**Kick-off: wafer packing cell**

Wafer makers and reclaim houses still pack finished 200 mm wafers by hand, and scratch or chip some of them. They want a wafer packing cell: a floor-standing, enclosed machine that empties a cassette into a round shipping jar, with an interleaf sheet after each wafer and foam cushions. We expect to build 12 a year, to order.

**Must fit**
- Wafers: 200 mm, 0.725 mm thick, 53 g.
- Cassette: SEMI E1, 25 slots at 6.35 mm pitch. H-bar 12.7 × 136 mm, first slot 25.4 mm above it.
- Jar: 230 mm over the lid, 206 at the foot, 204 bore, up to 3 kg full. The lid is 20 mm thick and waits in clean air. The operator loads everything and closes the jar.
- Supply: 230 V single phase, 2,500 W at most, and dry air at 6 bar. There is no house vacuum.

**Targets**
- 25 wafers in 10 minutes; 60 lots a day, 250 days a year, for five years.
- Only interleaves touch the device face. Air over open wafers to ISO class 5. No static charge on whatever touches product.
- A second wafer gripper on board, so that one that marks wafers can be taken off them at once.
- At most 1,850 mm wide, 1,750 deep and 2,500 high, with desk and lamps and doors shut; 600 kg.
- Loading heights between 800 and 1,300 mm.
- Nobody can reach an axis that moves under automatic control.
- Pump, filters and control gear can be serviced without dismantling the enclosure.
- Build cost: US$75,000, with assembly.

We have a general machine shop and an assembly hall. Outside firms cast, forge, weld, mould, extrude, print, coat and cut sheet for us, and motion and control parts come from catalogues.

The designer's answer:

**What wafer and jar ask for**

Two gaps rule the handling. Between two wafers in the cassette there is 6.35 − 0.725 = 5.6 mm, so the gripper must be a thin blade. The jar has a 204 mm bore, and a blade that comes from the side cannot go down past its wall. So one device draws wafers out sideways, and another lowers them from above.

**A pedestal among the nests**

There are five loads: cassette, interleaves, cushions, jar and lid. In one row at 325 mm pitch they take 1,625 mm. With 60 of posts and 258 of desk that is 1,943, over the 1,850 limit. I put interleaves, cushions and jar in a front row behind the doors, the cassette at the left wall and the lid on a track at the right. A pedestal in the middle moves wafers and interleaves between them.

A gantry would reach everything, but it runs its guides over open wafers. The pedestal keeps lift and turn below the deck. A bought wafer robot would take a large share of the cost aim and still need the vertical head at the jar.

The beam is double-ended, which gives the second gripper. A long slide carries two short ones. The outer stations lie √(325² + 590²) = 674 mm from the pedestal; a ring's middle reaches 180 + 250 + 200 + 70 = 700.

**A ring between two wafers**

Each ring is 2.5 mm 6061 with a milled vacuum channel, a 0.3 mm stainless foil under it and 0.5 mm pads: 3.3 mm in all. That leaves 1.16 mm above and below. The ring slides the wafer to the tapered back of its slot to centre it, then grips from below.

**Into the jar without touching**

The right head holds the wafer on four Bernoulli pads: 4 × 1.5 = 6 N against 0.52 N of weight. Three bevelled guides meet only the wafer's edge. Their corners lie on a 203 mm circle, so they enter the bore with 0.5 mm a side. Suction cups would be simpler, but would touch the device face; they serve on the left head, for interleaves and cushions. That head rides a 450 mm traverse, so one head serves both magazines. Lifts under interleaves and jar keep the working heights steady.

**Force on each axis**

- **Lift:** about 34 kg (estimate) weighs 334 N. A 1.27 N·m servo on a 10 mm lead gives 1.27 × 2π × 0.9 / 0.01 = 718 N, and has a brake. With the pedestal 0.13 m from the rails and the slide fully out, some 62 N·m acts on blocks 100 mm apart: about 310 N each, little for size 20.
- **Turn:** 26 kg over 0.6 m, with hands out, is about 1.2 kg·m². Reaching 120°/s in 0.3 s takes 8 N·m; 0.64 × 50 × 0.65 gives 21. The reducer's crossed-roller bearing carries the beam.
- **Reach and traverse:** 362 N each. Even 15 kg brought to 500 mm/s in 0.15 s needs 50 N.
- **Hands:** 40 N at the rack for about 1.2 kg.
- **Heads:** about 4 kg weighs 39 N; a 5 mm lead gives 362 N. Both have brakes.
- **Stacks:** 4 kg against 236 N. The 2 mm lead locks itself.
- **Shuttle:** 1 N·m gives 565 N. Its 869 mm screw, with a 10 mm root, whirls near 2,500 rpm, so speed stays at 300 mm/s, or 1,800 rpm. The rail starts 32.5 mm ahead of the guide block's middle at the front end, −390 mm. Half the block is 30.5, so the rail carries all of it over the whole stroke; begun 45 mm further back, it would end 12.5 short of the block's middle.

**Frame, deck and hood**

The deck is 15 mm 6061: 85 kg before cut-outs, where steel would be 247 kg of the 600 allowed. It stands at 900 mm on 40 mm slotted 6063 profiles. A welded frame would need facing and paint, and each customer's change would mean new holes. The hood is 30 mm profile with 6 mm acrylic in the slots. A fan and HEPA filter in the roof blow clean air down the middle of the hood. The green acetal near the product is ordered in a static-dissipative grade, both head discs have an earth wire, and an ioniser hangs on the left wall. The lid's cradle and the cushions' floor are of the same acetal, as plain acrylic can charge. The floor has a 12 mm hole through which its sensor looks up, and drains through its screws and bare aluminium flags to the deck. The cradle drains through its bare pallet and the shuttle's guide.

The touch screen at the left wall sits on the outer face of its arm, tilted 10° up. On the inner face its glass would look into the hood, not at the operator.

**Twelve a year: no tooling**

Profiles are sawn, plates cut and milled, sheets lasered and folded, round parts turned. Cost decides the screw axes: reach, traverse and shuttle share one bearing block, end block and nut block, and the lift takes the first two. Bearing and end blocks stand on dowels in reamed holes, so nobody aligns them by eye. The stacks have steppers and lead screws rather than braked servos. Two deep, thin guards round the stack yokes are printed in clear PETG; milling them would turn most of a block into chips.

Motors, screws, guides, reducer, pneumatics and control gear are bought.

**Lines that turn and slide**

Five lines rise through a tube of 17.5 mm bore, which turns with the pedestal inside the reducer's fast hollow shaft. A pin and two buffers limit the turn, so the lines cannot wind up. Cable chains bend at 18 mm; their flat cables are 2.2 mm thick, a ratio of 8. The vacuum pump and receiver stand on the lower floor, beside a small air-driven service carriage.

**Stopping before opening**

Doors and hatch have five guard locks. A request to enter stops the drives and closes the brakes; torque drops 0.3 s later, and the bolts draw 1 s after that. In the open lower bay, covers enclose the lift and the stack drives, and the service carriage has air only while a key is held.

**Assembly and service**

Lower frame, floor and lower gear come first, then the deck and the feed track. The transfer drive is built on a bench and lowered through the deck. Stations, heads and cassette stand follow, then the hood as one unit. The pump comes out at the front and the cabinet opens into the rear bay. With the roof box's right side off, filter and fan slide out on ledges.

**Check against the brief**

The larger filter called for below, its air outlets and the stiffer rail over the doors are not in the model yet.

- **Rate:** to be tested. One wafer and one interleaf take lift 2.2, turn 2.9, hands 3.5 and heads 2.9 s, about 12 s end to end, against 24 allowed. Acceleration and settling come on top.
- **Five years:** 1.9 million wafers turn the lift screw up to 84 million times, which asks for a dynamic rating of 334 × ∛84 = 1.5 kN, modest for a 20 mm screw. The other axes, cables, cups and pads are to be tested.
- **Device face:** to be tested. The edge guides stay off it, and the pads by 0.3 mm of air.
- **ISO class 5:** missed. Cassette, jar and waiting lid stand beside the filter's stream, not under it. Before release the filter area in the roof must grow to cover all three and the wafers' way between them, with outlets for its air, and airflow, mass and watts worked out anew. Particles are then to be tested.
- **Static:** to be tested, on all that touches product. The lid's cradle has no earth wire: its way to earth runs through the balls of the shuttle's guide and screw, so its resistance must be measured at rest and on the move.
- **Second gripper:** it reaches the cassette and the head over the jar, but not the interleaves, which the left one still fetches. While it carries a wafer, the left one's path past the left column is to be tested.
- **Size:** met: 1,676 × 1,554 × 2,230 mm, or 2,238 high with the feet right out, against 1,850 × 1,750 × 2,500.
- **Mass:** 500 kg estimated, without the larger filter; to be weighed with it.
- **Loading heights:** met, 927 to 1,166 mm, where 800 to 1,300 is allowed.
- **Interfaces:** to be tested. The pegs leave the H-bar 0.2 mm of play, so each customer's cassette must be measured. The jar has 0.2 mm a side in its platen's pocket, which leaves the guides 0.3 of their 0.5 mm in the bore; a pocket with 0.5 a side would use up all of it. So each customer's jar must be measured too. The right head's air pads must also lift interleaves and foam cushions off the ring.
- **Supply:** 230 V, air and on-board vacuum are met. Ratings add up to 2,506 W before losses, and the larger filter's fan adds to them; the axes do not all run at once, so the highest draw in the cycle, with losses, must be worked out and then measured. If it passes 2,500 W, the controller must let fewer axes run together.
- **Guarding:** provided as above; stopping times to be tested.
- **Service:** met, by the ways given above for pump, cabinet and roof filter; the vacuum and air filters are within reach in the open lower bay.
- **Cost:** not costed. Parts and assembly must be priced and added up against the US$75,000 before the design is released. Shared axis parts, lead-screw stacks, profiles and the absence of tooling serve it.

Weak spots:
- The ring sags about 0.4 mm at its tip (estimate), out of the 1.16 mm. The errors of slots, wafers and slides must be summed against the 0.76 left.
- The doors clear the upper lock plate by 3 mm, and the rail may sag 1.7 of that under the roof box. To carry the larger filter it must be stiffened.
- The turn has no brake. It carries no weight, but can be pushed round once torque is off. This stays open: the risk assessment must settle whether its motor needs a brake.

design.py (build123d, millimetres) builds the pieces and their assembly, and ends with product, the parts list, where each made piece names the folder of its shop programs. Its other words: bodies: what moves as one, the first standing still; joins: how the copies of a body hold; joints: a tree, each at 0 in the pose drawn; stops: copies that meet at the end of a range; couples: gears, screws, belts and cables; cables: drawn only; order: each copy with the way it comes from, and how far; show: about six seconds of the product at work; yearly: how many are made in a year; spec: the ratings, loads, sizes and flows of such a product; turn: leaves its place by turning; drives: what moves each axis; tools: tool points with their payload. Part 1 of 6:

FILE: design.py
"""Wafer packing cell: a glazed profile frame, a double-ended transfer on a pedestal, two pick heads, two stack lifts and a feed track."""

import functools
import math
from collections import defaultdict
from contextlib import contextmanager

from build123d import *


# ---------------------------------------------------------------- main sizes
WIDTH, DEPTH = 1400, 1500
FRAME_Z, FLOOR_Z, DECK_Z, ROOF_Z = 120, 163, 900, 1815
DECK_T, FLOOR_T, PANE_T, PLATE_T = 15, 3, 6, 10
FRAME_TOP = DECK_Z - DECK_T
LEG_X, LEG_Y = WIDTH / 2 - 20, DEPTH / 2 - 20
POST_X, POST_Y = WIDTH / 2 - 15, DEPTH / 2 - 15
PEDESTAL_Y, STATION_X, STATION_Y = 60, 325, -530
WAFER_D, WAFER_T, DISC_D = 200, 0.725, 190  # SEMI M1
JAR_D, JAR_FOOT_D, JAR_FLOOR = 230, 206, 8  # coin-stack shipping jar for 200 mm wafers: over its lid, at its foot, and its floor with a cushion

RANGES = {
    "lift": (-115, 120), "turn": (-90, 180), "reach": (-200, 200), "right hand": (-92, 70), "left hand": (-92, 70),
    "traverse": (0, 450), "left head": (-50, 100), "right head": (-50, 100), "left stack": (-20, 80), "right stack": (-20, 80),
    "shuttle": (-390, 410), "service carriage": (-300, 0), "left door": (0, 110), "right door": (0, 110), "hatch": (0, 110),
}

# The controller runs these axes through their whole range only from where nothing stands in their way
HANDS_IN = {name: RANGES[name][0] for name in ("right hand", "left hand")}
HEADS_UP = {name: RANGES[name][1] for name in ("right head", "left head")}
DRAWN_BACK = {**HANDS_IN, "reach": 76}  # the wafer on the left ring is out of the cassette and passes the cable guard
INTERLOCKS = {"turn": {**DRAWN_BACK, **HEADS_UP}, "lift": {**HANDS_IN, "turn": -32}, "reach": {**HANDS_IN, **HEADS_UP, "turn": 90},
              "traverse": HEADS_UP, "left stack": HEADS_UP, "right stack": HEADS_UP}

# Metric screws: pitch, clearance hole and counterbore
PITCH = {3: 0.5, 4: 0.7, 5: 0.8, 6: 1.0, 8: 1.25, 12: 1.75}
CLEAR = {3: 3.4, 4: 4.5, 5: 5.5, 6: 6.6, 8: 9}
SINK = {3: 6.5, 4: 7.8, 5: 9.5, 6: 11, 8: 14}
CLINCH = {3: (4.2, 6.3, 1.5), 4: (5.4, 7.9, 2), 5: (6.4, 8.7, 2)}  # self-clinching nuts: hole, body and height
HEX_NUTS = {4: (7, 3.2), 5: (8, 4.7), 10: (16, 5), 12: (18, 6)}  # across flats and height
LEAD_IN, TAKE_UP = 0.5, 4
DOWEL_D, DOWEL_L, DOWEL_TIGHT, DOWEL_FREE, DOWEL_DEPTH = 4, 12, 3.98, 4.02, 8  # ISO 2338, and its reamed holes

UP, DOWN, LEFT, RIGHT, FRONT, BACK = (0, 0, 1), (0, 0, -1), (-1, 0, 0), (1, 0, 0), (0, -1, 0), (0, 1, 0)
CUT = Mode.SUBTRACT
HERE = Location()


# ---------------------------------------------------------------- patterns and features
def pm(a, middle=0):
    return (middle - a, middle + a)


def grid(xs, ys, zs=0):
    xs, ys, zs = (v if isinstance(v, (tuple, list, range)) else (v,) for v in (xs, ys, zs))
    return [(x, y, z) for x in xs for y in ys for z in zs]


def polar(radius, angles, z=0):
    return [(radius * math.cos(math.radians(a)), radius * math.sin(math.radians(a)), z) for a in angles]


def shift(points, x=0, y=0, z=0):
    return [(p[0] + x, p[1] + y, p[2] + z) for p in points]


def moved(at, points):
    return [tuple((at * Pos(p)).position) for p in points]


def aimed(at, way):
    return tuple(round(v, 11) + 0.0 for v in (at * Pos(way)).position - at.position)


def facing(point, way, across=None):
    """A place at the point whose z axis points that way."""
    return Plane(point, x_dir=across or (BACK if abs(way[0]) > 0.9 else RIGHT if abs(way[0]) < 1e-6 else UP), z_dir=way).location


def block(xs, ys, zs, mode=Mode.ADD, r=0, c=0):
    """A box between these limits; r rounds and c bevels its upright edges."""
    with BuildSketch(Plane.XY.offset(zs[0])) as outline:
        with Locations((sum(xs) / 2, sum(ys) / 2)):
            Rectangle(xs[1] - xs[0], ys[1] - ys[0])
        if r:
            fillet(outline.vertices(), r)
        if c:
            chamfer(outline.vertices(), c)
    extrude(outline.sketch, amount=zs[1] - zs[0], mode=mode)


def prism(corners, start, end, plane=Plane.XY, mode=Mode.ADD):
    """An outline drawn on the plane and extruded; a corner (u, v, r) is rounded."""
    with BuildSketch(plane.offset(start)) as outline:
        Polygon(*[p[:2] for p in corners], align=None)
        for u, v, r in (p for p in corners if len(p) == 3):
            fillet(outline.vertices().sort_by_distance((u, v, 0))[0], r)
    extrude(outline.sketch, amount=end - start, dir=plane.z_dir, mode=mode)


def slab(us, vs, start, end, plane, c=1):
    """A rectangle with bevelled corners, drawn on the plane and extruded."""
    (u0, u1), (v0, v1) = us, vs
    prism([(u0 + c, v0), (u1 - c, v0), (u1, v0 + c), (u1, v1 - c), (u1 - c, v1), (u0 + c, v1), (u0, v1 - c), (u0, v0 + c)], start, end, plane)


def lathe(corners, mode=Mode.ADD):
    """An outline of (radius, z) revolved about z."""
    with BuildSketch(Plane.XZ) as outline:
        Polygon(*corners, align=None)
    revolve(outline.sketch, axis=Axis.Z, mode=mode)


def boss(points, way, d, height):
    with Locations(*[facing(p, way) for p in points]):
        Cylinder(d / 2, height, align=(Align.CENTER, Align.CENTER, Align.MIN))


def disc(d, z0, z1):
    boss([(0, 0, z0)], UP, d, z1 - z0)


def drill(points, way, d, depth):
    """Holes into the face that looks that way."""
    with Locations(*[facing(p, way) for p in points]):
        Cylinder(d / 2, depth, align=(Align.CENTER, Align.CENTER, Align.MAX), mode=CUT)


def seat(point, way, d, depth):
    """A bore that locates a bearing, bush or pilot, with a lead-in chamfer."""
    drill([point], way, d, depth)
    with Locations(facing(point, way)):
        Cone(d / 2, d / 2 + LEAD_IN, LEAD_IN, align=(Align.CENTER, Align.CENTER, Align.MAX), mode=CUT)


def clear(points, way, m, depth, sink=0):
    drill(points, way, CLEAR[m], depth)
    if sink:
        drill(points, way, SINK[m], sink)


def countersink(points, m, depth):
    """Clearance holes in an upper face, for ISO 10642 heads."""
    clear(points, UP, m, depth)
    with Locations(points):
        Cone(m / 2, 1.12 * m, 0.62 * m, align=(Align.CENTER, Align.CENTER, Align.MAX), mode=CUT)


def tap(points, way, m, depth):
    """Blind threads, with the tap drill three pitches deeper."""
    drill(points, way, m, depth)
    drill(points, way, round(m - PITCH[m] + 0.01, 1), depth + 3 * PITCH[m])


def slots(points, way, along, width, depth):
    """Slots into the face that looks that way, in which a motor slides along its belt."""
    with BuildSketch(*[Plane(p, x_dir=along, z_dir=way) for p in points]) as outline:
        SlotCenterToCenter(TAKE_UP, width)
    extrude(outline.sketch, amount=depth, dir=-Vector(way), mode=CUT)


def flange(a, b, out, up, t, height):
    """A right-angle bend of radius t on the edge a-b of a sheet's inner face. The flange's outside lies 2 t further out, its rim `height` above that face."""
    plane = Plane(a, x_dir=out, z_dir=Vector(out).cross(Vector(up)))
    with BuildSketch(plane) as section:
        with BuildLine():
            RadiusArc((0, -t), (2 * t, t), -2 * t)
            Polyline((2 * t, t), (2 * t, height), (t, height), (t, t))
            RadiusArc((t, t), (0, 0), t)
            Line((0, 0), (0, -t))
        make_face()
    extrude(section.sketch, amount=(Vector(b) - Vector(a)).dot(plane.z_dir), dir=plane.z_dir)


# ---------------------------------------------------------------- places, bodies and order of assembly
PLACES, BODIES, JOINS, ORDER = defaultdict(list), defaultdict(list, frame=[]), [], []
JOINTS, COUPLES, DRIVES, STOPS = [], [], [], []
BENCH, BODY = [ORDER], ["frame"]


def copy(name, at, body=None):
    PLACES[name].append(at)
    BODIES[body or BODY[-1]].append(f"{name}-{len(PLACES[name])}")
    return f"{name}-{len(PLACES[name])}"


def step(names, way, travel):
    BENCH[-1].append({"put": names, "from": way, "travel": travel})
    return names


def way_out(*moves):
    """The last step's pieces come round corners: these moves lead on outward from its straight one."""
    last = BENCH[-1][-1]
    travel = last.pop("travel")
    last["path"] = [tuple(travel * w for w in last.pop("from")), *moves]


def put(name, at, way=UP, travel=80, body=None):
    """One copy, which comes from `way` in its own coordinates."""
    return step([copy(name, at, body)], aimed(at, way), travel)[0]


def put_all(name, places, way=UP, travel=80):
    return step([copy(name, at) for at in places], aimed(places[0], way), travel)


def put_unit(parts, way=UP, travel=80):
    """The parts (name, place, body) of one bought unit."""
    return step([copy(*part) for part in parts], aimed(parts[0][1], way), travel)


def screws(size, at, points, way=UP, head="Cap"):
    """Screws whose heads bear at these points of the place `at` and look that way."""
    return put_all(f"{head} screw {size}", [at * facing(p, way) for p in points], UP, int(size.split("x")[1]) + 10)


@contextmanager
def group(name, way, travel):
    """What is built aside, and then comes from that way as one."""
    steps = []
    BENCH.append(steps)
    yield steps
    BENCH.pop()
    BENCH[-1] += [{"group": name, "steps": steps}, {"put": ["@" + name], "from": way, "travel": travel}]


def put_sheet(name, at, way, travel, *nuts):
    """A sheet with its clinch nuts: their thread, their places on the far face, and the way that face looks."""
    with group(name.lower(), aimed(at, way), travel):
        sheet = put(name, at)
        for m, points, face in nuts:
            JOINS.extend([nut, sheet, "press"] for nut in put_all(f"Clinch nut M{m}", [at * facing(p, face) for p in points], UP, 6))


LUGS = {}


def earth(name, at, size="M5x8", bars=None):
    """A ring terminal under a screw of its own, on a spot that is left bare; on a profile, the screw goes into a T-nut."""
    LUGS[name] = at
    put("Earth lug", at, UP, 10)
    put("Toothed washer", at * Pos(0, 0, 1), UP, 10)
    if bars:
        slot_screws(size, bars, [tuple(at.position)], aimed(at, UP), 1.6, "Button")
    else:
        screws(size, at, [(0, 0, 1.6)], UP, "Button")


def dowels(at, points, holder, proud=DOWEL_L / 2):
    """Pins that are pressed into the face z = 0 of the place `at`."""
    JOINS.extend([pin, holder, "press"] for pin in put_all("Dowel pin", [at * Pos(p) for p in shift(points, z=proud - DOWEL_L)], UP, 20))


@contextmanager
def body(name):
    BODY.append(name)
    yield
    BODY.pop()


def joint(name, kind, on, at, axis, **more):
    """The joint that moves the body of the same name; `axis` is given in the place `at`."""
    more.update({word: table[name] for word, table in (("range", RANGES), ("after", INTERLOCKS)) if name in table})
    JOINTS.append({"name": name, "type": kind, "on": on, "moves": name, "at": tuple(at.position), "axis": aimed(at, axis), **more})


def copies(name, piece):
    return [at * piece for at in PLACES[name]]


# ---------------------------------------------------------------- screws and nuts
# Screws and nuts of the moving links and the motors are set with medium threadlocker, vacuum threads and faces with sealant
# T-nuts have an earthing spike, and the profiles' end screws a toothed seat; both cut through the anodising and bond bar to bar and sheet to bar
@functools.cache
def screw(head, m, length):
    """ISO 4762 cap screw, ISO 7380 button screw or ISO 10642 flat screw."""
    across, high, key = {"Cap": {3: (5.5, 3, 2.5), 4: (7, 4, 3), 5: (8.5, 5, 4), 6: (10, 6, 5), 8: (13, 8, 6)},
                         "Button": {3: (5.7, 1.65, 2), 4: (7.6, 2.2, 2.5), 5: (9.5, 2.75, 3), 6: (10.5, 3.3, 4), 8: (14, 4.4, 5)}, "Flat": {4: (8.96, 2.48, 2.5), 6: (13.44, 3.72, 4)}}[head][m]
    r, top = across / 2, 0 if head == "Flat" else high
    crown = {"Cap": [(r, 0.9 * high), (0.9 * r, high)], "Button": [(r, 0.15 * high), (0.9 * r, 0.4 * high), (0.46 * r, high)], "Flat": []}[head]
    with BuildPart() as part:
        lathe([(0, -length), (m / 2, -length), (m / 2, top - high), (r, 0), *crown, (0, top)])
        with BuildSketch(Plane.XY.offset(top)):
            RegularPolygon(key / 2, 6, major_radius=False)
        extrude(amount=-0.55 * high, mode=CUT)
    return part.part


T_NUTS = {40: (13, 5), 30: (10.5, 4), 20: (8.4, 2.6)}  # width and thickness by profile


def hex_nut(m):
    """ISO 4032; M10 and M12 are thin nuts, ISO 4035."""
    across, high = HEX_NUTS[m]
    with BuildPart() as part:
        with BuildSketch():
            RegularPolygon(across / 2, 6, major_radius=False)
            Circle(m / 2, mode=CUT)
        extrude(amount=high)
    return part.part


def clinch_nut(m):
    hole, across, high = CLINCH[m]
    with BuildPart() as part:
        lathe([(m / 2, -0.9), (hole / 2, -0.9), (hole / 2, 0), (across / 2, 0), (across / 2, high), (m / 2, high)])
    return part.part


def make_toothed_washer():
    """DIN 6798 A, drawn flat"""
    with BuildPart() as part:
        lathe([(2.65, 0), (5, 0), (5, 0.6), (2.65, 0.6)])
    return part.part


def make_dowel_pin():
    r = DOWEL_D / 2
    with BuildPart() as part:
        lathe([(0, 0), (r - 0.2, 0), (r, 0.6), (r, DOWEL_L - 0.6), (r - 0.2, DOWEL_L), (0, DOWEL_L)])
    return part.part


def make_earth_lug():
    with BuildPart() as part:
        disc(10, 0, 1)
        block((0, 9), pm(2.5), (0, 1))
        block((8, 18), pm(2.5), (0, 5))
        drill([(0, 0, 0)], DOWN, 5.3, 1)
    return part.part


def make_hammer_nut():
    """Its square corners jam in the slot after a quarter turn."""
    with BuildPart() as part:
        prism([(-9.9, -4), (9.9, -4, 7), (9.9, 4), (-9.9, 4, 7)], -3.5, 0)
        drill([(0, 0, 0)], UP, 5, 3.5)
    return part.part


def t_nut(size, m):
    wide, thick = T_NUTS[size]
    with BuildPart() as part:
        block(pm(8), pm(wide / 2), (-thick, 0))
        drill([(0, 0, 0)], UP, m, thick)
    return part.part


# ================================================================ frame of slotted profiles
# size: slot, lip, cavity, slot depth, web, thread in the core, key hole, screw length
PROFILES = {40: (8.2, 4.3, 20, 12.2, 1.8, 8, 6.5, 20), 30: (6.2, 3, 16, 9.7, 1.4, 6, 5.2, 16), 20: (6.2, 1.8, 11, 6, 0.9, 5, 3.8, 12)}
FLOOR_BEARERS, DECK_BEARERS = (-620, -300, 85, 170, 345, 400, 620), (-620, -185, 185, 620)
UPRIGHT_X, UTILITY_Y = 330, 510
SHORT_POST_Y, LEFT_MULLION_Y, TALL_POST_Y = -370, -225, 195
FRONT_TRANSOM_Z, REAR_TRANSOM_Z = 1450, 1550
ROOF_BAR_X, CROSS_BAR_Y = 290, 295
LOW_Z, HIGH_Z, SILL_Z, EAVE_Z = FRAME_Z + 20, FRAME_TOP - 20, DECK_Z + 15, ROOF_Z - 15
DOOR_W, DOOR_H, DOOR_GAP = 665, 876, 3


def profile_section(size, slots=(0, 1, 2, 3)):
    """The outline and the voids of a profile; slot 0 looks along +x."""
    slot, lip, cavity, depth, web, m = PROFILES[size][:6]
    h, edge = size / 2, size / 20
    half = [(h, slot / 2), (h - lip, slot / 2), (h - lip, cavity / 2), (cavity / 2 + web, cavity / 2), (h - depth, h - depth - web)]
    groove = [(u, -v) for u, v in half] + half[::-1]
    outline, voids = [], []
    for k in range(4):
        turn = lambda points: [tuple(round(c, 3) for c in tuple(Vector(u, v).rotate(Axis.Z, 90 * k))[:2]) for u, v in points]
        outline += turn([(h, edge - h), *(groove if k in slots else []), (h, h - edge)])
        if k not in slots:
            voids.append(turn(groove[2:-2]))
        if size == 40:
            voids.append(turn([(12.5, 12.5), (17.5, 12.5), (17.5, 17.5), (12.5, 17.5)]))
    return outline, voids, round(m - PITCH[m] + 0.01, 1)


# name: size, length, key holes along x, key holes along y (from the bar's middle), slots
BARS = {
    "Leg": (40, FRAME_TOP - FRAME_Z, pm((HIGH_Z - LOW_Z) / 2), pm((HIGH_Z - LOW_Z) / 2), (0, 1)),
    "Floor rail": (40, WIDTH - 80, FLOOR_BEARERS, (UPRIGHT_X,)),
    "Deck rail": (40, WIDTH - 80, DECK_BEARERS, (UPRIGHT_X,)),
    "Bearer": (40, DEPTH - 80, (), ()),
    "Side rail": (40, DEPTH - 80, (), (UTILITY_Y,)),
    "Utility post": (40, HIGH_Z - LOW_Z - 40, (), (), (0, 2)),
    "Upright": (30, HIGH_Z - LOW_Z - 40, (), ()),
    "Right hood post": (30, ROOF_Z - DECK_Z, pm((EAVE_Z - SILL_Z) / 2), pm((EAVE_Z - SILL_Z) / 2)),
    "Left hood post": (30, ROOF_Z - DECK_Z, pm((EAVE_Z - SILL_Z) / 2), [z - (DECK_Z + ROOF_Z) / 2 for z in (SILL_Z, FRONT_TRANSOM_Z, REAR_TRANSOM_Z, EAVE_Z)]),
    "Hood rail": (30, WIDTH - 60, pm(ROOF_BAR_X), (0,)),
    "Right hood rail": (30, DEPTH - 60, (), (0,)),
    "Left hood rail": (30, DEPTH - 60, (), (SHORT_POST_Y, LEFT_MULLION_Y, TALL_POST_Y)),
    "Roof bar": (30, DEPTH - 60, pm(CROSS_BAR_Y), ()),
    "Cross bar": (30, 2 * ROOF_BAR_X - 30, (), ()),
    "Mullion": (30, EAVE_Z - SILL_Z - 30, (), ()),
    "Left mullion": (30, EAVE_Z - SILL_Z - 30, (), [z - (DECK_Z + ROOF_Z) / 2 for z in (FRONT_TRANSOM_Z, REAR_TRANSOM_Z)]),
    "Front transom": (30, LEFT_MULLION_Y + POST_Y - 30, (), (SHORT_POST_Y - (LEFT_MULLION_Y - POST_Y) / 2,)),
    "Rear transom": (30, POST_Y - LEFT_MULLION_Y - 30, (), (TALL_POST_Y - (LEFT_MULLION_Y + POST_Y) / 2,)),
    "Short post": (30, FRONT_TRANSOM_Z - SILL_Z - 30, (), ()),
    "Tall post": (30, REAR_TRANSOM_Z - SILL_Z - 30, (), ()),
    "Door rail": (20, DOOR_W - 40, (), ()),
    "Hinge stile": (20, DOOR_H, pm(DOOR_H / 2 - 10), ()),
    "Handle stile": (20, DOOR_H, pm(DOOR_H / 2 - 10), pm(60)),
}
PLAIN_ENDS = ("Leg", "Right hood post", "Left hood post", "Hinge stile", "Handle stile")


def bar(name):
    """A sawn profile along z, with tapped ends and the holes through which a key reaches the screws in its slots."""
    size, length, along_x, along_y, *slots = BARS[name]
    outline, voids, core = profile_section(size, *slots)
    m, key, screw_length = PROFILES[size][5:]
    with BuildPart() as part:
        with BuildSketch():
            Polygon(*outline, align=None)
            for void in voids:
                Polygon(*void, align=None, mode=CUT)
            Circle(core / 2, mode=CUT)
        extrude(amount=length / 2, both=True)
        if name not in PLAIN_ENDS:
            drill([(0, 0, length / 2)], UP, m, screw_length)
            drill([(0, 0, -length / 2)], DOWN, m, screw_length)
        if name == "Leg":
            tap([(0, 0, -length / 2)], DOWN, 12, 30)
        if along_x:
            drill(grid(size / 2, 0, along_x), RIGHT, key, size)
        if along_y:
            drill(grid(0, size / 2, along_y), BACK, CLEAR[4] if name == "Handle stile" else key, size)
    return part.part


def make_leg():
    return bar("Leg")


def make_floor_rail():
    return bar("Floor rail")


def make_deck_rail():
    return bar("Deck rail")


def make_bearer():
    return bar("Bearer")


def make_side_rail():
    return bar("Side rail")


def make_utility_post():
    return bar("Utility post")


def make_upright():
    return bar("Upright")


def make_right_hood_post():
    return bar("Right hood post")


def make_left_hood_post():
    return bar("Left hood post")


def make_hood_rail():
    return bar("Hood rail")


def make_right_hood_rail():
    return bar("Right hood rail")


def make_left_hood_rail():
    return bar("Left hood rail")


def make_roof_bar():
    return bar("Roof bar")


def make_cross_bar():
    return bar("Cross bar")


def make_mullion():
    return bar("Mullion")


def make_left_mullion():
    return bar("Left mullion")


def make_front_transom():
    return bar("Front transom")


def make_rear_transom():
    return bar("Rear transom")


def make_short_post():
    return bar("Short post")


def make_tall_post():
    return bar("Tall post")


def make_door_rail():
    return bar("Door rail")


def make_hinge_stile():
    return bar("Hinge stile")


def make_handle_stile():
    return bar("Handle stile")


ALONG = {"x": (RIGHT, BACK), "y": (BACK, LEFT), "z": (UP, RIGHT)}
SLOTS = {}


def lay(name, middle, along, way, travel, turn=0, frame=HERE, neighbour=None):
    """A profile with the button screws in its ends, which slide into its neighbours' slots."""
    size, length = BARS[name][:2]
    lip, m, screw_length = PROFILES[neighbour or size][1], PROFILES[size][5], PROFILES[size][7]
    at = frame * facing(middle, *ALONG[along]) * Rot(0, 0, turn)
    with group(f"{name.lower()} {len(PLACES[name]) + 1}", aimed(frame, way), travel) as steps:
        made = put(name, at)
        for end in (() if name in PLAIN_ENDS else (1, -1)):
            screws(f"M{m}x{screw_length}", at, [(0, 0, end * (length / 2 + lip))], (0, 0, end), "Button")
    SLOTS[made] = (at, size, length, steps, BODY[-1])
    return made


def slot_screws(size, bars, points, way, grip, head="Cap"):
    """Screws through `grip` into T-nuts behind these points on the profiles' faces. The nuts are slid in before each profile is built in."""
    m = size.split("x")[0]
    for point in points:
        local = {b: (SLOTS[b][0].inverse() * Pos(point)).position for b in bars}
        at, series, length, steps, owner = SLOTS[min(bars, key=lambda b: math.hypot(local[b].X, local[b].Y) + max(abs(local[b].Z) - SLOTS[b][2] / 2, 0))]
        nut = copy(f"Slot {series} nut {m}", facing(point, way, aimed(at, UP)) * Pos(0, 0, -PROFILES[series][1]), owner)
        if not steps[1:] or "nut" not in steps[1]["put"][0]:
            steps.insert(1, {"put": [], "from": aimed(at, UP), "travel": length + 20})
        steps[1]["put"].append(nut)
    return screws(size, HERE, shift(points, *(grip * w for w in way)), way, head)


def drop_in_nut(at, out):
    """This nut drops into the slot behind the place `at`, and is turned."""
    at = at * Pos(0, 0, -PROFILES[40][1])
    put("Hammer nut", at, UP, 60)
    way_out(out)
    BENCH[-1][-1]["turn"] = {"at": tuple(at.position), "axis": aimed(at, UP), "angle": 90}


# ---------------------------------------------------------------- lower frame, feet and floor
FOOT_PLATE, FOOT_PLATE_T, STUD_Z = 130, 15, FRAME_Z + 20  # a foot levels by 8 each way
FOOT_BOLTS = [(80, 0, 0), (0, 80, 0)]
FLOOR_X, FLOOR_Y, FLOOR_SEAMS, FRAME_EARTH_Y = 656, 706, (100, 360), 560
FLOOR_SCREWS = grid((-620, 85, 620), (-670, -275, 0, 275, 670), FLOOR_Z) + grid((170, 400), pm(670), FLOOR_Z) + grid(345, (-560, 0, 560), FLOOR_Z) + grid(-300, (-470, 60), FLOOR_Z)


def make_foot_plate():
    far = FOOT_PLATE - 20
    with BuildPart() as part:
        prism([(-20, -20, 2), (far, -20, 2), (far, 20), (20, far), (-20, far, 2)], 0, FOOT_PLATE_T)
        drill([(0, 0, 0)], DOWN, 13, FOOT_PLATE_T)
        clear(FOOT_BOLTS, DOWN, 8, FOOT_PLATE_T, 9)
    return part.part


def make_levelling_foot():
    with BuildPart() as part:
        lathe([(0, 0), (29, 0), (31, 3), (31, 14), (27, 18), (6, 22), (6, STUD_Z), (0, STUD_Z)])
        with BuildSketch(Plane.XY.offset(20)):
            RegularPolygon(11, 6, major_radius=False)
        extrude(amount=16)
    return part.part


def floor_sheet(x0, x1, nuts=(), ports=(), bolts=()):
    with BuildPart() as part:
        block((x0, x1), pm(FLOOR_Y), (-FLOOR_T, 0))
        clear([(x, y, 0) for x, y, _ in FLOOR_SCREWS if x0 < x < x1] + list(bolts), UP, 5, FLOOR_T)
        if nuts:
            drill(nuts, UP, CLINCH[5][0], FLOOR_T)
            drill(ports, UP, PANEL_HOLE, FLOOR_T)
    return part.part


def make_left_floor():
    return floor_sheet(-FLOOR_X, FLOOR_SEAMS[0], floor_threads(), [(*EXHAUST_AT, 0)])


def make_middle_floor():
    return floor_sheet(FLOOR_SEAMS[0] + 1, FLOOR_SEAMS[1], bolts=cabinet_feet(0))


def make_right_floor():
    return floor_sheet(FLOOR_SEAMS[1] + 1, FLOOR_X)


def build_lower_frame():
    middle = (LOW_Z + HIGH_Z) / 2
    lay("Floor rail", (0, -LEG_Y, LOW_Z), "x", UP, 50)
    for x in FLOOR_BEARERS:
        lay("Bearer", (x, 0, LOW_Z), "y", RIGHT, 720 - x)
    lay("Floor rail", (0, LEG_Y, LOW_Z), "x", RIGHT, WIDTH)
    for y in pm(LEG_Y):
        lay("Upright", (UPRIGHT_X, y, middle), "z", RIGHT, 400, neighbour=40)
    lay("Deck rail", (0, -LEG_Y, HIGH_Z), "x", RIGHT, WIDTH)
    bearers = [lay("Bearer", (x, 0, HIGH_Z), "y", RIGHT, 720 - x) for x in DECK_BEARERS]
    lay("Deck rail", (0, LEG_Y, HIGH_Z), "x", RIGHT, WIDTH)
    corners = [(-LEG_X, -LEG_Y), (LEG_X, -LEG_Y), (LEG_X, LEG_Y), (-LEG_X, LEG_Y)]
    for k, (x, y) in enumerate(corners):
        lay("Leg", (x, y, middle), "z", UP, 800, turn=90 * k)
    for z in (LOW_Z, HIGH_Z):
        lay("Bearer", (-LEG_X, 0, z), "y", UP, FRAME_TOP + 40 - z)
    with group("right side", UP, 800):
        lay("Side rail", (LEG_X, 0, LOW_Z), "y", UP, 50)
        lay("Utility post", (LEG_X, UTILITY_Y, middle), "z", BACK, 260)
        lay("Side rail", (LEG_X, 0, HIGH_Z), "y", BACK, 1300)
    for k, (x, y) in enumerate(corners):
        at = Pos(x, y, FRAME_Z) * Rot(0, 0, 90 * k)
        put("Foot plate", at * Pos(0, 0, -FOOT_PLATE_T), DOWN, 30)
        slot_screws("M8x16", SLOTS, moved(at, FOOT_BOLTS), DOWN, FOOT_PLATE_T - 9)
        with group(f"foot {k + 1}", DOWN, 50):
            put("Levelling foot", Pos(x, y, 0))
            put("Hex nut M12", at * Pos(0, 0, -FOOT_PLATE_T - HEX_NUTS[12][1]), UP, 50)
    earth("frame", facing((DECK_BEARERS[2] + 20, FRAME_EARTH_Y, HIGH_Z), RIGHT, FRONT), "M5x12", bearers)
    put_sheet("Left floor", Pos(0, 0, FLOOR_Z), UP, 20, (5, shift(floor_threads(), z=-FLOOR_T), DOWN))
    way_out((-1500, 0, 0))
    for name in ("Middle floor", "Right floor"):
        put(name, Pos(0, 0, FLOOR_Z), UP, 20)
        way_out((-1500, 0, 0))
    slot_screws("M5x12", SLOTS, shift(FLOOR_SCREWS, z=-FLOOR_T), UP, FLOOR_T, "Button")


# ---------------------------------------------------------------- glazed hood and doors
TUCK = 9  # how far a pane reaches into a slot; it has 0.7 to grow at each edge
TOWER_AT, ROOF_CABLE_AT = (-608, -690), (-620, 540)
ROOF_PANE_X = (POST_X + ROOF_BAR_X) / 2
BRACKET_PLACES = [Pos(s * (POST_X - 15), y, DECK_Z) * Rot(0, 0, 90 + 90 * s) for s, y in ((-1, -340), (-1, -190), (-1, 660), (1, -400), (1, 660))]
HINGE_X, HINGE_ZS, HINGE_SPAN, HINGE_SCREWS = 671, (-345, 0, 345), 14, pm(12)
DOOR_Z, DOOR_Y = DECK_Z + DOOR_GAP + DOOR_H / 2, 10 - DEPTH / 2
# Each door shuts on a stop and into a guard lock at its foot, and again at its head, under a plate on the hood's rail; the hatch has one of each
LOCK_X, LOCK_SIZE, LOCK_GAP, LOCK_GRIP, LOCK_PLATE_T = 92, (120, 40, 22), 7, 12, 3
LOCK_BOLTS, STOP_BOLTS, LOCK_PLATE_BOLTS = grid(pm(45), LOCK_GAP + LOCK_SIZE[1] / 2), grid(pm(16), 20), grid((-137, -47, 47, 137), -5)  # from the door's inner face
TONGUE_Z, TONGUE_T, TONGUE_BOLTS = DOOR_GAP + 10, 3, grid(pm(20), 0, DOOR_GAP + 10)
DOOR_FOOT, DOOR_HEAD = Pos(0, DOOR_Y + 10, DECK_Z), Pos(0, DOOR_Y + 10, EAVE_Z - 15 - LOCK_PLATE_T) * Rot(0, 180, 0)
# The pane beside the cassette is its loading hatch
HATCH_W, HATCH_H, HATCH_HINGES = TALL_POST_Y - LEFT_MULLION_Y - 30 - 2 * DOOR_GAP, REAR_TRANSOM_Z - SILL_Z - 30 - 2 * DOOR_GAP, pm(220)
HATCH_AT, HATCH_KNOB = facing((-WIDTH / 2 - 4, TALL_POST_Y - HINGE_SPAN, (SILL_Z + REAR_TRANSOM_Z) / 2), DOWN, BACK), (40 - HATCH_W, 4, 0)
HATCH_STOP_T, HATCH_STOP_BOLTS = 8, grid(pm(75), 15 - PANE_T)
HATCH_LOCK = facing((PANE_T - WIDTH / 2, LEFT_MULLION_Y + 15 + HATCH_STOP_T, HATCH_AT.position.Z), BACK, UP)
HOOD_EARTH_X = -590


def pane(across, high, notched=(), holes=()):
    """A pane for an opening of these sizes between the middles of its profiles."""
    x, y = across / 2 - 15 + TUCK, high / 2 - 15 + TUCK
    with BuildPart() as part:
        block(pm(x), pm(y), pm(PANE_T / 2))
        for sx, sy in notched:
            block(pm(10, sx * x), pm(10, sy * y), pm(PANE_T), CUT, r=2)
        if holes:
            drill(holes, UP, 16, PANE_T)
    return part.part


def make_rear_pane():
    return pane(POST_X, EAVE_Z - SILL_Z)


def make_right_pane():
    return pane(POST_Y, EAVE_Z - SILL_Z)


def make_front_top_pane():
    return pane(LEFT_MULLION_Y + POST_Y, EAVE_Z - FRONT_TRANSOM_Z)


def make_front_low_pane():
    return pane(SHORT_POST_Y + POST_Y, FRONT_TRANSOM_Z - SILL_Z)


def make_narrow_pane():
    return pane(LEFT_MULLION_Y - SHORT_POST_Y, FRONT_TRANSOM_Z - SILL_Z)


def make_rear_top_pane():
    return pane(POST_Y - LEFT_MULLION_Y, EAVE_Z - REAR_TRANSOM_Z)


def make_middle_low_pane():
    """The z axis is its hinges' pin."""
    with BuildPart() as part:
        prism([(x, z, 3) for x, z in ((-4 - HATCH_W, -HATCH_H / 2), (-4, -HATCH_H / 2), (-4, HATCH_H / 2), (-4 - HATCH_W, HATCH_H / 2))], -4 - PANE_T, -4, Plane.XZ)
        clear([p for z in HATCH_HINGES for p in shift(leaf_holes(-1), z=z)] + [HATCH_KNOB], FRONT, 4, PANE_T)
        clear(moved(HATCH_AT.inverse() * HATCH_LOCK, TONGUE_BOLTS), BACK, 4, PANE_T)
    return part.part


def make_hatch_knob():
    with BuildPart() as part:
        lathe([(2, 0), (6, 0), (6, 14), (11, 18), (11, 23), (9, 25), (0, 25), (0, 12), (2, 12)])
    return part.part


def make_rear_low_pane():
    return pane(POST_Y - TALL_POST_Y, REAR_TRANSOM_Z - SILL_Z)


def make_middle_roof_pane():
    return pane(2 * ROOF_BAR_X, POST_Y - CROSS_BAR_Y)


def make_right_roof_pane():
    return pane(POST_X - ROOF_BAR_X, 2 * POST_Y, [(1, -1), (1, 1)])


def make_left_roof_pane():
    return pane(POST_X - ROOF_BAR_X, 2 * POST_Y, [(-1, -1), (-1, 1)], [(x + ROOF_PANE_X, y, PANE_T / 2) for x, y in (TOWER_AT, ROOF_CABLE_AT)])


def make_door_pane():
    with BuildPart() as part:
        block(pm(DOOR_W / 2 - 15), pm(DOOR_H / 2 - 15), pm(PANE_T / 2), c=9)
    return part.part


def make_deck_bracket():
    with BuildPart() as part:
        prism([(0, 0), (30, 0), (30, 5), (5, 30), (0, 30)], -14, 14, Plane.XZ)
        block((5, 31), pm(10), (5, 31), CUT)
        clear([(21, 0, 5)], UP, 5, 5)
        clear([(5, 0, 15)], RIGHT, 5, 5)
    return part.part


def leaf_holes(side, y=4):
    return grid(HINGE_SPAN * side, y, HINGE_SCREWS)


def hinge_leaf(side, knuckles):
    """The pin is the z axis, 4 in front of the frame. The door leaf's heel meets the post at the door's open angle."""
    shoulder = 2
    with BuildPart() as part:
        block(sorted((6 * side, 21 * side)), (-shoulder, 4), pm(22))
        for z0, z1 in knuckles:
            disc(7.6, z0, z1)
            block(sorted((0, 6 * side)), (0, 3.8), (z0, z1))
        if side > 0:
            disc(4, -22, 22)
        else:
            drill([(0, 0, 22)], UP, 4.1, 44)
            block((-21, -6), (-shoulder, 4), (22, 28))
            block((-6, 0), (-shoulder, 3), (22.2, 28))
            prism([p[:2] for p in moved(Rot(0, 0, -RANGES["right door"][1]), [(0, -2, 0), (10, 0, 0), (10, 4, 0), (0, 4, 0)])], 22.2, 28)
        drill(leaf_holes(side), BACK, CLEAR[4], shoulder + 4)
        drill(leaf_holes(side, -shoulder), FRONT, SINK[4], shoulder + 1)
    return part.part


def make_hinge_frame_leaf():
    return hinge_leaf(1, [(-22, -8), (8, 22)])


def make_hinge_door_leaf():
    return hinge_leaf(-1, [(-7.95, 7.95)])


def make_door_handle():
    with BuildPart() as part:
        prism([(-68, 0), (-68, 36, 12), (68, 36, 12), (68, 0), (52, 0), (52, 25, 5), (-52, 25, 5), (-52, 0)], -8, 8, Plane.XZ)
        drill(grid(pm(60), 0), DOWN, 4, 12)
    return part.part


def make_guard_lock():
    """y = 0 is the door's inner face. A light latch holds the tongue in the slot while the bolt is drawn."""
    long, deep, high = LOCK_SIZE
    with BuildPart() as part:
        block(pm(long / 2), (LOCK_GAP, LOCK_GAP + deep), (0, high), r=3)
        block(pm(13), (LOCK_GAP, LOCK_GAP + 22), pm(5, TONGUE_Z), CUT)
        clear(shift(LOCK_BOLTS, z=high), UP, 4, high, high - LOCK_GRIP)
    return part.part


def make_lock_tongue():
    with BuildPart() as part:
        block(pm(28), (0, TONGUE_T), pm(8, TONGUE_Z))
        prism([(-10, 0), (10, 0), (10, 25, 4), (-10, 25, 4)], *pm(2.5, TONGUE_Z))
        drill([(0, 17, TONGUE_Z + 2.5)], UP, 8, 5)
        clear(TONGUE_BOLTS, FRONT, 4, TONGUE_T)
    return part.part


def make_door_stop():
    """Both doors' handle stiles shut against its face y = 0."""
    with BuildPart() as part:
        block(pm(28), (0, 30), (0, 20), c=1)
        clear(shift(STOP_BOLTS, z=20), UP, 4, 20, 20 - LOCK_GRIP)
    return part.part


def lock_threads():
    return STOP_BOLTS + [p for x in pm(LOCK_X) for p in shift(LOCK_BOLTS, x)]


def make_lock_plate():
    """The doors swing under its screws, whose heads lie flush"""
    with BuildPart() as part:
        block(pm(LOCK_X + LOCK_SIZE[0] / 2 + 3), (-15, LOCK_GAP + LOCK_SIZE[1]), (-LOCK_PLATE_T, 0), r=3)
        countersink(LOCK_PLATE_BOLTS, 4, LOCK_PLATE_T)
        drill(lock_threads(), UP, CLINCH[4][0], LOCK_PLATE_T)
    return part.part


def make_hatch_stop():
    """The hatch shuts against its edge y = 0, and its lock stands on it."""
    with BuildPart() as part:
        block(pm(90), (0, LOCK_GAP + LOCK_SIZE[1]), (-HATCH_STOP_T, 0), r=2)
        clear(HATCH_STOP_BOLTS, UP, 4, HATCH_STOP_T)
        drill(LOCK_BOLTS, UP, 4, HATCH_STOP_T)
    return part.part


def fit_lock(at):
    put("Guard lock", at, UP, 30)
    screws("M4x20", at, shift(LOCK_BOLTS, z=LOCK_GRIP))


def fit_stop_and_locks(at):
    stop = put("Door stop", at, UP, 30)
    screws("M4x20", at, shift(STOP_BOLTS, z=LOCK_GRIP))
    for x in pm(LOCK_X):
        fit_lock(at * Pos(x, 0, 0))
    return stop


def build_hood():
    middle = (SILL_Z + EAVE_Z) / 2

    def glaze(name, y0, y1, z0, z1, way):
        step([copy(name, facing((-POST_X, (y0 + y1) / 2, (z0 + z1) / 2), RIGHT))], way, y1 - y0 + 30)

    with group("hood", UP, 700):
        sill = lay("Hood rail", (0, POST_Y, SILL_Z), "x", UP, 50)
        earth("hood", facing((HOOD_EARTH_X, POST_Y - 15, SILL_Z), FRONT, LEFT), "M5x10", [sill])
        lay("Mullion", (0, POST_Y, middle), "z", RIGHT, 720)
        for s in (-1, 1):
            put("Rear pane", facing((s * POST_X / 2, POST_Y, middle), FRONT), (s, 0, 0), 720)
        lay("Hood rail", (0, POST_Y, EAVE_Z), "x", RIGHT, WIDTH)
        with group("roof", RIGHT, 1020):
            lay("Roof bar", (-ROOF_BAR_X, 0, EAVE_Z), "y", UP, 50)
            for s in (-1, 1):
                lay("Cross bar", (0, s * CROSS_BAR_Y, EAVE_Z), "x", (0, s, 0), 480)
                put("Middle roof pane", Pos(0, s * (POST_Y + CROSS_BAR_Y) / 2, EAVE_Z), (0, s, 0), 480)
            lay("Roof bar", (ROOF_BAR_X, 0, EAVE_Z), "y", BACK, DEPTH)
        put("Left roof pane", Pos(-ROOF_PANE_X, 0, EAVE_Z), LEFT, 420)
        put("Right roof pane", Pos(ROOF_PANE_X, 0, EAVE_Z), RIGHT, 420)
        lay("Hood rail", (0, -POST_Y, EAVE_Z), "x", RIGHT, WIDTH)
        with group("right wall", RIGHT, 50):
            lay("Right hood rail", (POST_X, 0, SILL_Z), "y", UP, 50)
            lay("Mullion", (POST_X, 0, middle), "z", BACK, 770)
            for s in (-1, 1):
                put("Right pane", facing((POST_X, s * POST_Y / 2, middle), RIGHT), (s, 0, 0), 770)
            lay("Right hood rail", (POST_X, 0, EAVE_Z), "y", BACK, DEPTH)
        with group("left wall", LEFT, 50):
            lay("Left mullion", (-POST_X, LEFT_MULLION_Y, middle), "z", UP, 50)
            lay("Front transom", (-POST_X, (LEFT_MULLION_Y - POST_Y) / 2, FRONT_TRANSOM_Z), "y", UP, 400)
            lay("Rear transom", (-POST_X, (LEFT_MULLION_Y + POST_Y) / 2, REAR_TRANSOM_Z), "y", UP, 300)
            glaze("Narrow pane", SHORT_POST_Y, LEFT_MULLION_Y, SILL_Z, FRONT_TRANSOM_Z, DOWN)
            BENCH[-1][-1]["travel"] = 680
            lay("Short post", (-POST_X, SHORT_POST_Y, (SILL_Z + FRONT_TRANSOM_Z) / 2), "z", FRONT, 400)
            lay("Tall post", (-POST_X, TALL_POST_Y, (SILL_Z + REAR_TRANSOM_Z) / 2), "z", BACK, 580)
            glaze("Front low pane", -POST_Y, SHORT_POST_Y, SILL_Z, FRONT_TRANSOM_Z, FRONT)
            glaze("Rear low pane", TALL_POST_Y, POST_Y, SILL_Z, REAR_TRANSOM_Z, BACK)
            glaze("Front top pane", -POST_Y, LEFT_MULLION_Y, FRONT_TRANSOM_Z, EAVE_Z, FRONT)
            glaze("Rear top pane", LEFT_MULLION_Y, POST_Y, REAR_TRANSOM_Z, EAVE_Z, BACK)
            for z in (SILL_Z, EAVE_Z):
                lay("Left hood rail", (-POST_X, 0, z), "y", BACK, DEPTH)
        for y in pm(POST_Y):
            lay("Left hood post", (-POST_X, y, middle), "z", UP, 950)
            lay("Right hood post", (POST_X, y, middle), "z", UP, 950)
        for at in BRACKET_PLACES:
            put("Deck bracket", at, DOWN, 50)
            slot_screws("M5x12", SLOTS, moved(at, [(0, 0, 15)]), aimed(at, RIGHT), 5, "Button")
            way_out((0, 0, 60), (0, -DEPTH, 0))
    for at in BRACKET_PLACES:
        screws("M5x16", at, [(21, 0, 5)], UP, "Button")
        way_out((0, 0, 600), (0, -DEPTH, 0))


def build_doors():
    stops = [fit_stop_and_locks(DOOR_FOOT)]
    with group("head locks", DOWN, 40):
        put_sheet("Lock plate", DOOR_HEAD, UP, 20, (4, shift(lock_threads(), z=-LOCK_PLATE_T), DOWN))
        stops.append(fit_stop_and_locks(DOOR_HEAD))
    way_out((0, -100, 0))
    slot_screws("M4x10", SLOTS, moved(DOOR_HEAD, shift(LOCK_PLATE_BOLTS, z=-LOCK_PLATE_T)), DOWN, LOCK_PLATE_T, "Flat")
    for name, turn in (("right door", 0), ("left door", 180)):
        frame = Pos(0, DOOR_Y, DOOR_Z) * Rot(0, turn, 0)
        middle = HINGE_X - 4 - DOOR_W / 2
        with body(name), group(name, FRONT, 60):
            put("Door pane", frame * facing((middle, 0, 0), FRONT))
            rails = [lay("Door rail", (middle, 0, s * (DOOR_H / 2 - 10)), "x", (0, 0, s), 40, frame=frame) for s in (-1, 1)]
            hinged = lay("Hinge stile", (middle + DOOR_W / 2 - 10, 0, 0), "z", UP, 920, frame=frame)
            stile = lay("Handle stile", (middle - DOOR_W / 2 + 10, 0, 0), "z", UP, 920, frame=frame)
            handle = frame * facing((middle - DOOR_W / 2 + 10, -10, 0), FRONT, UP)
            put("Door handle", handle)
            screws("M4x30", handle, grid(pm(60), 0, -20), DOWN, "Button")
            for end in (DOOR_FOOT, DOOR_HEAD):
                tongue = Pos(math.copysign(LOCK_X, handle.position.X), 0, 0) * end
                put("Lock tongue", tongue, BACK, 15)
                slot_screws("M4x8", rails, moved(tongue, TONGUE_BOLTS), BACK, TONGUE_T, "Button")
        for z in HINGE_ZS:
            at = frame * Pos(HINGE_X, -14, z)
            leaves = put_unit([("Hinge frame leaf", at, "frame"), ("Hinge door leaf", at, name)], FRONT, 30)
            slot_screws("M4x10", SLOTS, moved(at, leaf_holes(1)), FRONT, 3, "Button")
            with body(name):
                slot_screws("M4x8", [hinged], moved(at, leaf_holes(-1)), FRONT, 3, "Button")
        joint(name, "hinge", "frame", at, UP, holds_by="hand")  # it swings freely once its locks are released
        STOPS.extend({"joint": name, "at": 0, "between": [stile, stop]} for stop in stops)
        STOPS.append({"joint": name, "at": RANGES[name][1], "between": [leaves[1], name.split()[0].capitalize() + " hood post-1"]})


def build_hatch():
    name = "hatch"
    with group("hatch lock", BACK, 30):
        stop = put("Hatch stop", HATCH_LOCK)
        fit_lock(HATCH_LOCK)
    way_out((-80, 0, 0))
    slot_screws("M4x16", ["Left mullion-1"], moved(HATCH_LOCK, shift(HATCH_STOP_BOLTS, z=-HATCH_STOP_T)), BACK, HATCH_STOP_T, "Button")
    way_out((-60, 0, 0))
    hinges = [HATCH_AT * Pos(0, 0, z) for z in HATCH_HINGES]
    with body(name), group(name, LEFT, 60):
        pane = put("Middle low pane", HATCH_AT)
        put("Hatch knob", HATCH_AT * facing(HATCH_KNOB, FRONT), UP, 20)
        screws("M4x16", HATCH_AT, shift([HATCH_KNOB], y=PANE_T), BACK, "Button")
        put("Lock tongue", HATCH_LOCK, BACK, 15)
        screws("M4x12", HATCH_LOCK, shift(TONGUE_BOLTS, y=-PANE_T), FRONT, "Button")
        put_all("Hex nut M4", [HATCH_LOCK * facing(p, BACK) for p in shift(TONGUE_BOLTS, y=TONGUE_T)], UP, 15)
        for at in hinges:
            leaves = put_unit([("Hinge frame leaf", at, "frame"), ("Hinge door leaf", at, name)], FRONT, 30)
            screws("M4x16", at, leaf_holes(-1, 1), FRONT, "Button")
            put_all("Hex nut M4", [at * facing(p, BACK) for p in leaf_holes(-1, 4 + PANE_T)], UP, 15)
    slot_screws("M4x10", ["Tall post-1"], [p for at in hinges for p in moved(at, leaf_holes(1))], LEFT, 3, "Button")
    joint(name, "hinge", "frame", at, UP, holds_by="hand")
    STOPS.extend([{"joint": name, "at": 0, "between": [pane, stop]}, {"joint": name, "at": RANGES[name][1], "between": [leaves[1], "Tall post-1"]}])


# ================================================================ what the axes share: guides, screws, motors, belts and chains
# Profile guides HGH15CA and HGH20CA: rail width, rail height, block width, length and height, hole spacing along and across, thread, rail screw, thread depth
GUIDES = {15: (15, 15, 34, 61, 28, 26, 26, 4, 4, 5), 20: (20, 17.5, 44, 77, 30, 36, 32, 5, 5, 6)}
# Rails: size, length, and which of the holes take a screw
RAILS = {"Beam rail": (15, 600, (0, 3, 6, 9)), "Lift rail": (20, 420, (0, 1, 3, 5, 6)), "Traverse rail": (15, 740, (0, 3, 6, 9, 12)), "Column rail": (15, 240, (0, 2, 3)),
         "Track rail": (15, 900, (0, 4, 8, 11, 14)), "Service rail": (15, 540, (0, 4, 8))}
RAIL_PITCH = 60
AXIS_H, TABLE_H, RAIL_Y = 32, 68, 60  # a screw and its table above their base; the rails beside it
# Ball nuts: body diameter, length, flange diameter, flats, flange thickness, bolt circle, thread
NUTS = {12: (24, 35, 40, 30, 8, 32, 4), 20: (36, 50, 58, 44, 10, 47, 6)}
NUT_START, SLEEVE_END, SUPPORT_END = 28, 19, 17  # from the seat of the support unit: the nut on its stop, and the unit's two faces that back a stop ring
END_BUFFER_T = 6
COLUMN_SCREW = 267

END_SEAT, END_SEAT_DEPTH = 22.02, 8.5  # G7: the 608 bearing's outer ring floats, 1.5 clear of the seat's floor
FK_PILOT, FK_BOLTS = 34, polar(21, (45, 225))  # FK10 support unit
MOTOR_X, MOUNT_T = -68, 14
BEARING_BLOCK_BOLTS, MOTOR_MOUNT_BOLTS, END_BLOCK_BOLTS, NUT_BLOCK_BOLTS = grid(10, pm(26)), grid(MOUNT_T / 2, pm(35)), grid(7, pm(18)), grid(0, pm(14))
BEARING_BLOCK_PINS, MOTOR_MOUNT_PINS, END_BLOCK_PINS = grid(10, pm(14)), grid(MOUNT_T / 2, pm(17)), grid(7, pm(9))
# Motors: side, length, pilot, hole spacing, screw, shaft, shaft length, flange thickness
MOTORS = {"Lift servo": (60, 135, 50, 49.5, 4, 14, 30, 7), "Servo 200": (60, 80, 50, 49.5, 4, 14, 30, 7), "Head servo": (40, 112, 30, 32.5, 4, 8, 25, 5),
          "Stack stepper": (57, 60, 38.1, 47.1, 4, 8, 24, 5), "Shuttle stepper": (86, 80, 73, 69.6, 5, 14, 32, 10)}
SMALL_COUPLING, COUPLING_GAP = (25, 30), 20  # diameter and length; from the seat of the support unit
BELT_W, BELT_T, SMALL_PULLEY, LARGE_PULLEY = 10, 2, 30, 45  # HTD 3M, 32 and 48 teeth
LINK_H, LINK_PITCH, CHAIN_R = 12, 15, 18
FLAT_T = 2.2  # the chains carry only tubes and high-flex flat cables, which they bend to 8 times this thickness
PLUG_BLOCK, PLUG_BLOCK_BOLTS = (28, 20, 30), grid(pm(6), -5)  # at a chain's fixed end, the round lines are plugged to the chain's own


def stroke(name):
    return RANGES[name][1] - RANGES[name][0]


def rail_holes(name, all_of_them=False):
    length, used = RAILS[name][1:]
    return grid([length / 2 + (k - used[-1] / 2) * RAIL_PITCH for k in (range(used[-1] + 1) if all_of_them else used)], 0)


def rail_pins(name):
    """Two dowels against which an axis' master rail is pushed; the other rail follows the table."""
    size, length = RAILS[name][:2]
    return grid((60, length - 60), -(GUIDES[size][0] + DOWEL_D) / 2)


def block_holes(size=15, z=0):
    return grid(pm(GUIDES[size][5] / 2), pm(GUIDES[size][6] / 2), z)


def rail_section(size, play=0):
    w, h = GUIDES[size][0] / 2 + play, GUIDES[size][1] + play
    half = [(w, 0), (w, 5), (w - 2, 7), (w - 2, h - 6), (w, h - 4), (w, h - 1), (w - 1, h)]
    return half + [(-u, v) for u, v in half[::-1]]


def rail(name):
    size, length = RAILS[name][:2]
    high, m = GUIDES[size][1], GUIDES[size][8]
    with BuildPart() as part:
        prism(rail_section(size), 0, length, Plane.YZ)
        clear(shift(rail_holes(name, True), z=high), UP, m, high, high - 9)
    return part.part


def guide_block(size):
    wide, long, high, m = *GUIDES[size][2:5], GUIDES[size][7]
    with BuildPart() as part:
        block(pm(long / 2 - 9), pm(wide / 2), (4.3, high))
        block(pm(long / 2), pm(wide / 2 - 0.5), (4.8, high - 0.6))
        prism(rail_section(size, 0.03), -long, long, Plane.YZ, CUT)
        drill(block_holes(size, high), UP, m, GUIDES[size][9])
    return part.part


def make_beam_rail():
    return rail("Beam rail")


def make_lift_rail():
    return rail("Lift rail")


def make_traverse_rail():
    return rail("Traverse rail")


def make_column_rail():
    return rail("Column rail")


def make_track_rail():
    return rail("Track rail")


def make_service_rail():
    return rail("Service rail")


def make_guide_block_15():
    return guide_block(15)


def make_guide_block_20():
    return guide_block(20)


def make_riser():
    high = TABLE_H - GUIDES[15][4]
    with BuildPart() as part:
        block(pm(21), pm(18), (0, high), c=1)
        clear(block_holes(15, high), UP, 4, high)
    return part.part


def guide(name, at, blocks, base=None):
    """A rail screwed down along x, with its blocks (x, body), which it gives. A master rail lies against the dowels in its `base`."""
    size = RAILS[name][0]
    if base:
        dowels(at, rail_pins(name), base, 3.5)
    parts = put_unit([(name, at, None)] + [(f"Guide block {size}", at * Pos(x, 0, 0), owner) for x, owner in blocks])
    screws(f"M{GUIDES[size][8]}x16", at, shift(rail_holes(name), z=9))
    return parts[1:]


def screw_length(name, d=12):
    return NUT_START + stroke(name) + NUTS[d][1] + END_BUFFER_T


def nut_bolts(d, z=0):
    return polar(NUTS[d][5] / 2, (45, 225), z)


def ball_screw(d, length):
    """z = 0 is the seat of the support unit's flange."""
    with BuildPart() as part:
        lathe([(0, -33), (3.5, -33), (4, -32.5), (4, -18), (5, -18), (5, SLEEVE_END), (d / 2, SLEEVE_END), (d / 2, length - 1), (5.5, length - 1), (5.5, length), (4, length), (4, length + 8.5), (3.5, length + 9), (0, length + 9)])
    return part.part


def ball_nut(d):
    across, long, rim, flats, thick, _, m = NUTS[d]
    with BuildPart() as part:
        disc(rim, 0, thick)
        block(pm(rim), pm(flats / 2), (0, thick), Mode.INTERSECT)
        disc(across - 0.04, thick, long)
        drill([(0, 0, 0)], DOWN, d + 0.06, long)
        clear(nut_bolts(d), DOWN, m, thick)
    return part.part


def ring(outside, bore, length):
    with BuildPart() as part:
        lathe([(bore / 2, 0), (outside / 2, 0), (outside / 2, length), (bore / 2, length)])
    return part.part


def make_lift_screw():
    return ball_screw(20, screw_length("lift", 20))


def make_reach_screw():
    return ball_screw(12, screw_length("reach"))


def make_traverse_screw():
    return ball_screw(12, screw_length("traverse"))


def make_shuttle_screw():
    return ball_screw(12, screw_length("shuttle"))


def make_head_screw():
    return ball_screw(12, COLUMN_SCREW)


def make_ball_nut_12():
    return ball_nut(12)


def make_ball_nut_20():
    return ball_nut(20)


def make_stop_ring_12():
    """It grips the screw and seats on the support unit's sleeve"""
    return ring(22, 11.7, NUT_START - SLEEVE_END)


def make_stop_ring_20():
    """It is bonded to the support unit's housing, clear of the screw"""
    return ring(30, 22, NUT_START - SUPPORT_END)


def make_stack_stop_ring():
    """It passes between the heads of the lead nut's screws"""
    return ring(17, 11.7, 5)


def make_end_buffer():
    """It is bonded round the seat of the floating bearing, which it keeps free of the blow"""
    return ring(34, 24, END_BUFFER_T)


def make_support_housing():
    with BuildPart() as part:
        disc(52, -10, 0)
        block(pm(21), pm(21), (-10, 0), Mode.INTERSECT)
        disc(FK_PILOT - 0.03, 0, SUPPORT_END)
        drill([(0, 0, SUPPORT_END)], UP, 16.06, 27)
        clear(shift(FK_BOLTS, z=-10), DOWN, 4, 10, 4)
    return part.part


def make_support_sleeve():
    """Inner rings, spacer and lock nut of the support unit."""
    with BuildPart() as part:
        lathe([(5, -18), (9.5, -18), (9.5, -10.02), (8, -10.02), (8, SUPPORT_END + 0.02), (9.5, SUPPORT_END + 0.02), (9.5, SLEEVE_END), (5, SLEEVE_END)])
    return part.part


def make_bearing_inner_ring():
    return ring(12.5, 8, 7)


def make_bearing_outer_ring():
    return ring(22, 12.6, 7)


def hub_screws(d, length, y):
    return grid(d / 2 - 4, y, (5, length - 5))


def coupling(d, length, motor_bore):
    """Two clamp hubs and a bellows; z = 0 is the screw's side. The heads of the hubs' screws look along y."""
    r = d / 2
    with BuildPart() as part:
        lathe([(4, 0), (r, 0), (r, 11), (r - 2, 11), (r - 2, length - 11), (r, length - 11), (r, length), (motor_bore / 2, length), (motor_bore / 2, 16), (3, 16), (3, 14), (4, 14)])
        for z in (0, length - 10):
            block((0, r), pm(0.4), (z, z + 10), CUT)
        drill(hub_screws(d, length, r), BACK, 6, r - 2.5)
        boss(hub_screws(d, length, -0.4), BACK, 3, 0.8)
        boss(hub_screws(d, length, 2.5), BACK, 5.5, 3)
        drill(hub_screws(d, length, 5.5), BACK, 2.5, 1.6)
    return part.part


def make_large_coupling():
    return coupling(30, 35, 14)


def make_small_coupling():
    return coupling(*SMALL_COUPLING, 8)


def motor_holes(name, z=0):
    holes = grid(pm(MOTORS[name][3] / 2), pm(MOTORS[name][3] / 2), z)
    return holes[::3] if name == "Head servo" else holes


def motor(name):
    """The flange lies on z = 0, the case below it; the last third is the brake's and the encoder's caps."""
    side, length, pilot, spacing, m, shaft, _, thick = MOTORS[name]
    h, cap = side / 2, length * 0.62
    with BuildPart() as part:
        block(pm(h), pm(h), (-thick, 0), c=1)
        block(pm(h - 0.6), pm(h - 0.6), (-cap, -thick), c=2)
        block(pm(h), pm(h), (-length, -cap), c=2)
        for z in (-cap, (-cap - length) / 2):  # the seams of the brake's and the encoder's caps
            block(pm(h), pm(h), (z - 1, z), CUT)
            block(pm(h - 1), pm(h - 1), (z - 1, z), c=2)
        disc(pilot - 0.04, 0, 2.5)
        for x, y, _ in motor_holes(name):
            block(pm(m + 1.5, x * 1.03), pm(m + 1.5, y * 1.03), (-length, -thick), CUT)
        clear(motor_holes(name), UP, m, thick)
        drill([(0, 0, 2.5)], UP, shaft + 0.06, 32.55)
    return part.part


def motor_shaft(name):
    shaft, out = MOTORS[name][5:7]
    with BuildPart() as part:
        lathe([(0, -30), (shaft / 2, -30), (shaft / 2, out - 0.5), (shaft / 2 - 0.5, out), (0, out)])
    return part.part


def make_lift_servo():
    return motor("Lift servo")


def make_servo_200():
    return motor("Servo 200")


def make_head_servo():
    return motor("Head servo")


def make_stack_stepper():
    return motor("Stack stepper")


def make_shuttle_stepper():
    return motor("Shuttle stepper")


def make_lift_servo_shaft():
    return motor_shaft("Lift servo")


def make_servo_200_shaft():
    return motor_shaft("Servo 200")


def make_head_servo_shaft():
    return motor_shaft("Head servo")


def make_stack_stepper_shaft():
    return motor_shaft("Stack stepper")


def make_shuttle_stepper_shaft():
    return motor_shaft("Shuttle stepper")


def motor_slots(name, at, along, thick):
    """The slotted seat of a motor that tensions a belt."""
    way = aimed(at, DOWN)
    slots([tuple(at.position)], way, along, MOTORS[name][2] + 0.5, thick)
    slots(moved(at, motor_holes(name)), way, along, CLEAR[MOTORS[name][4]], thick)
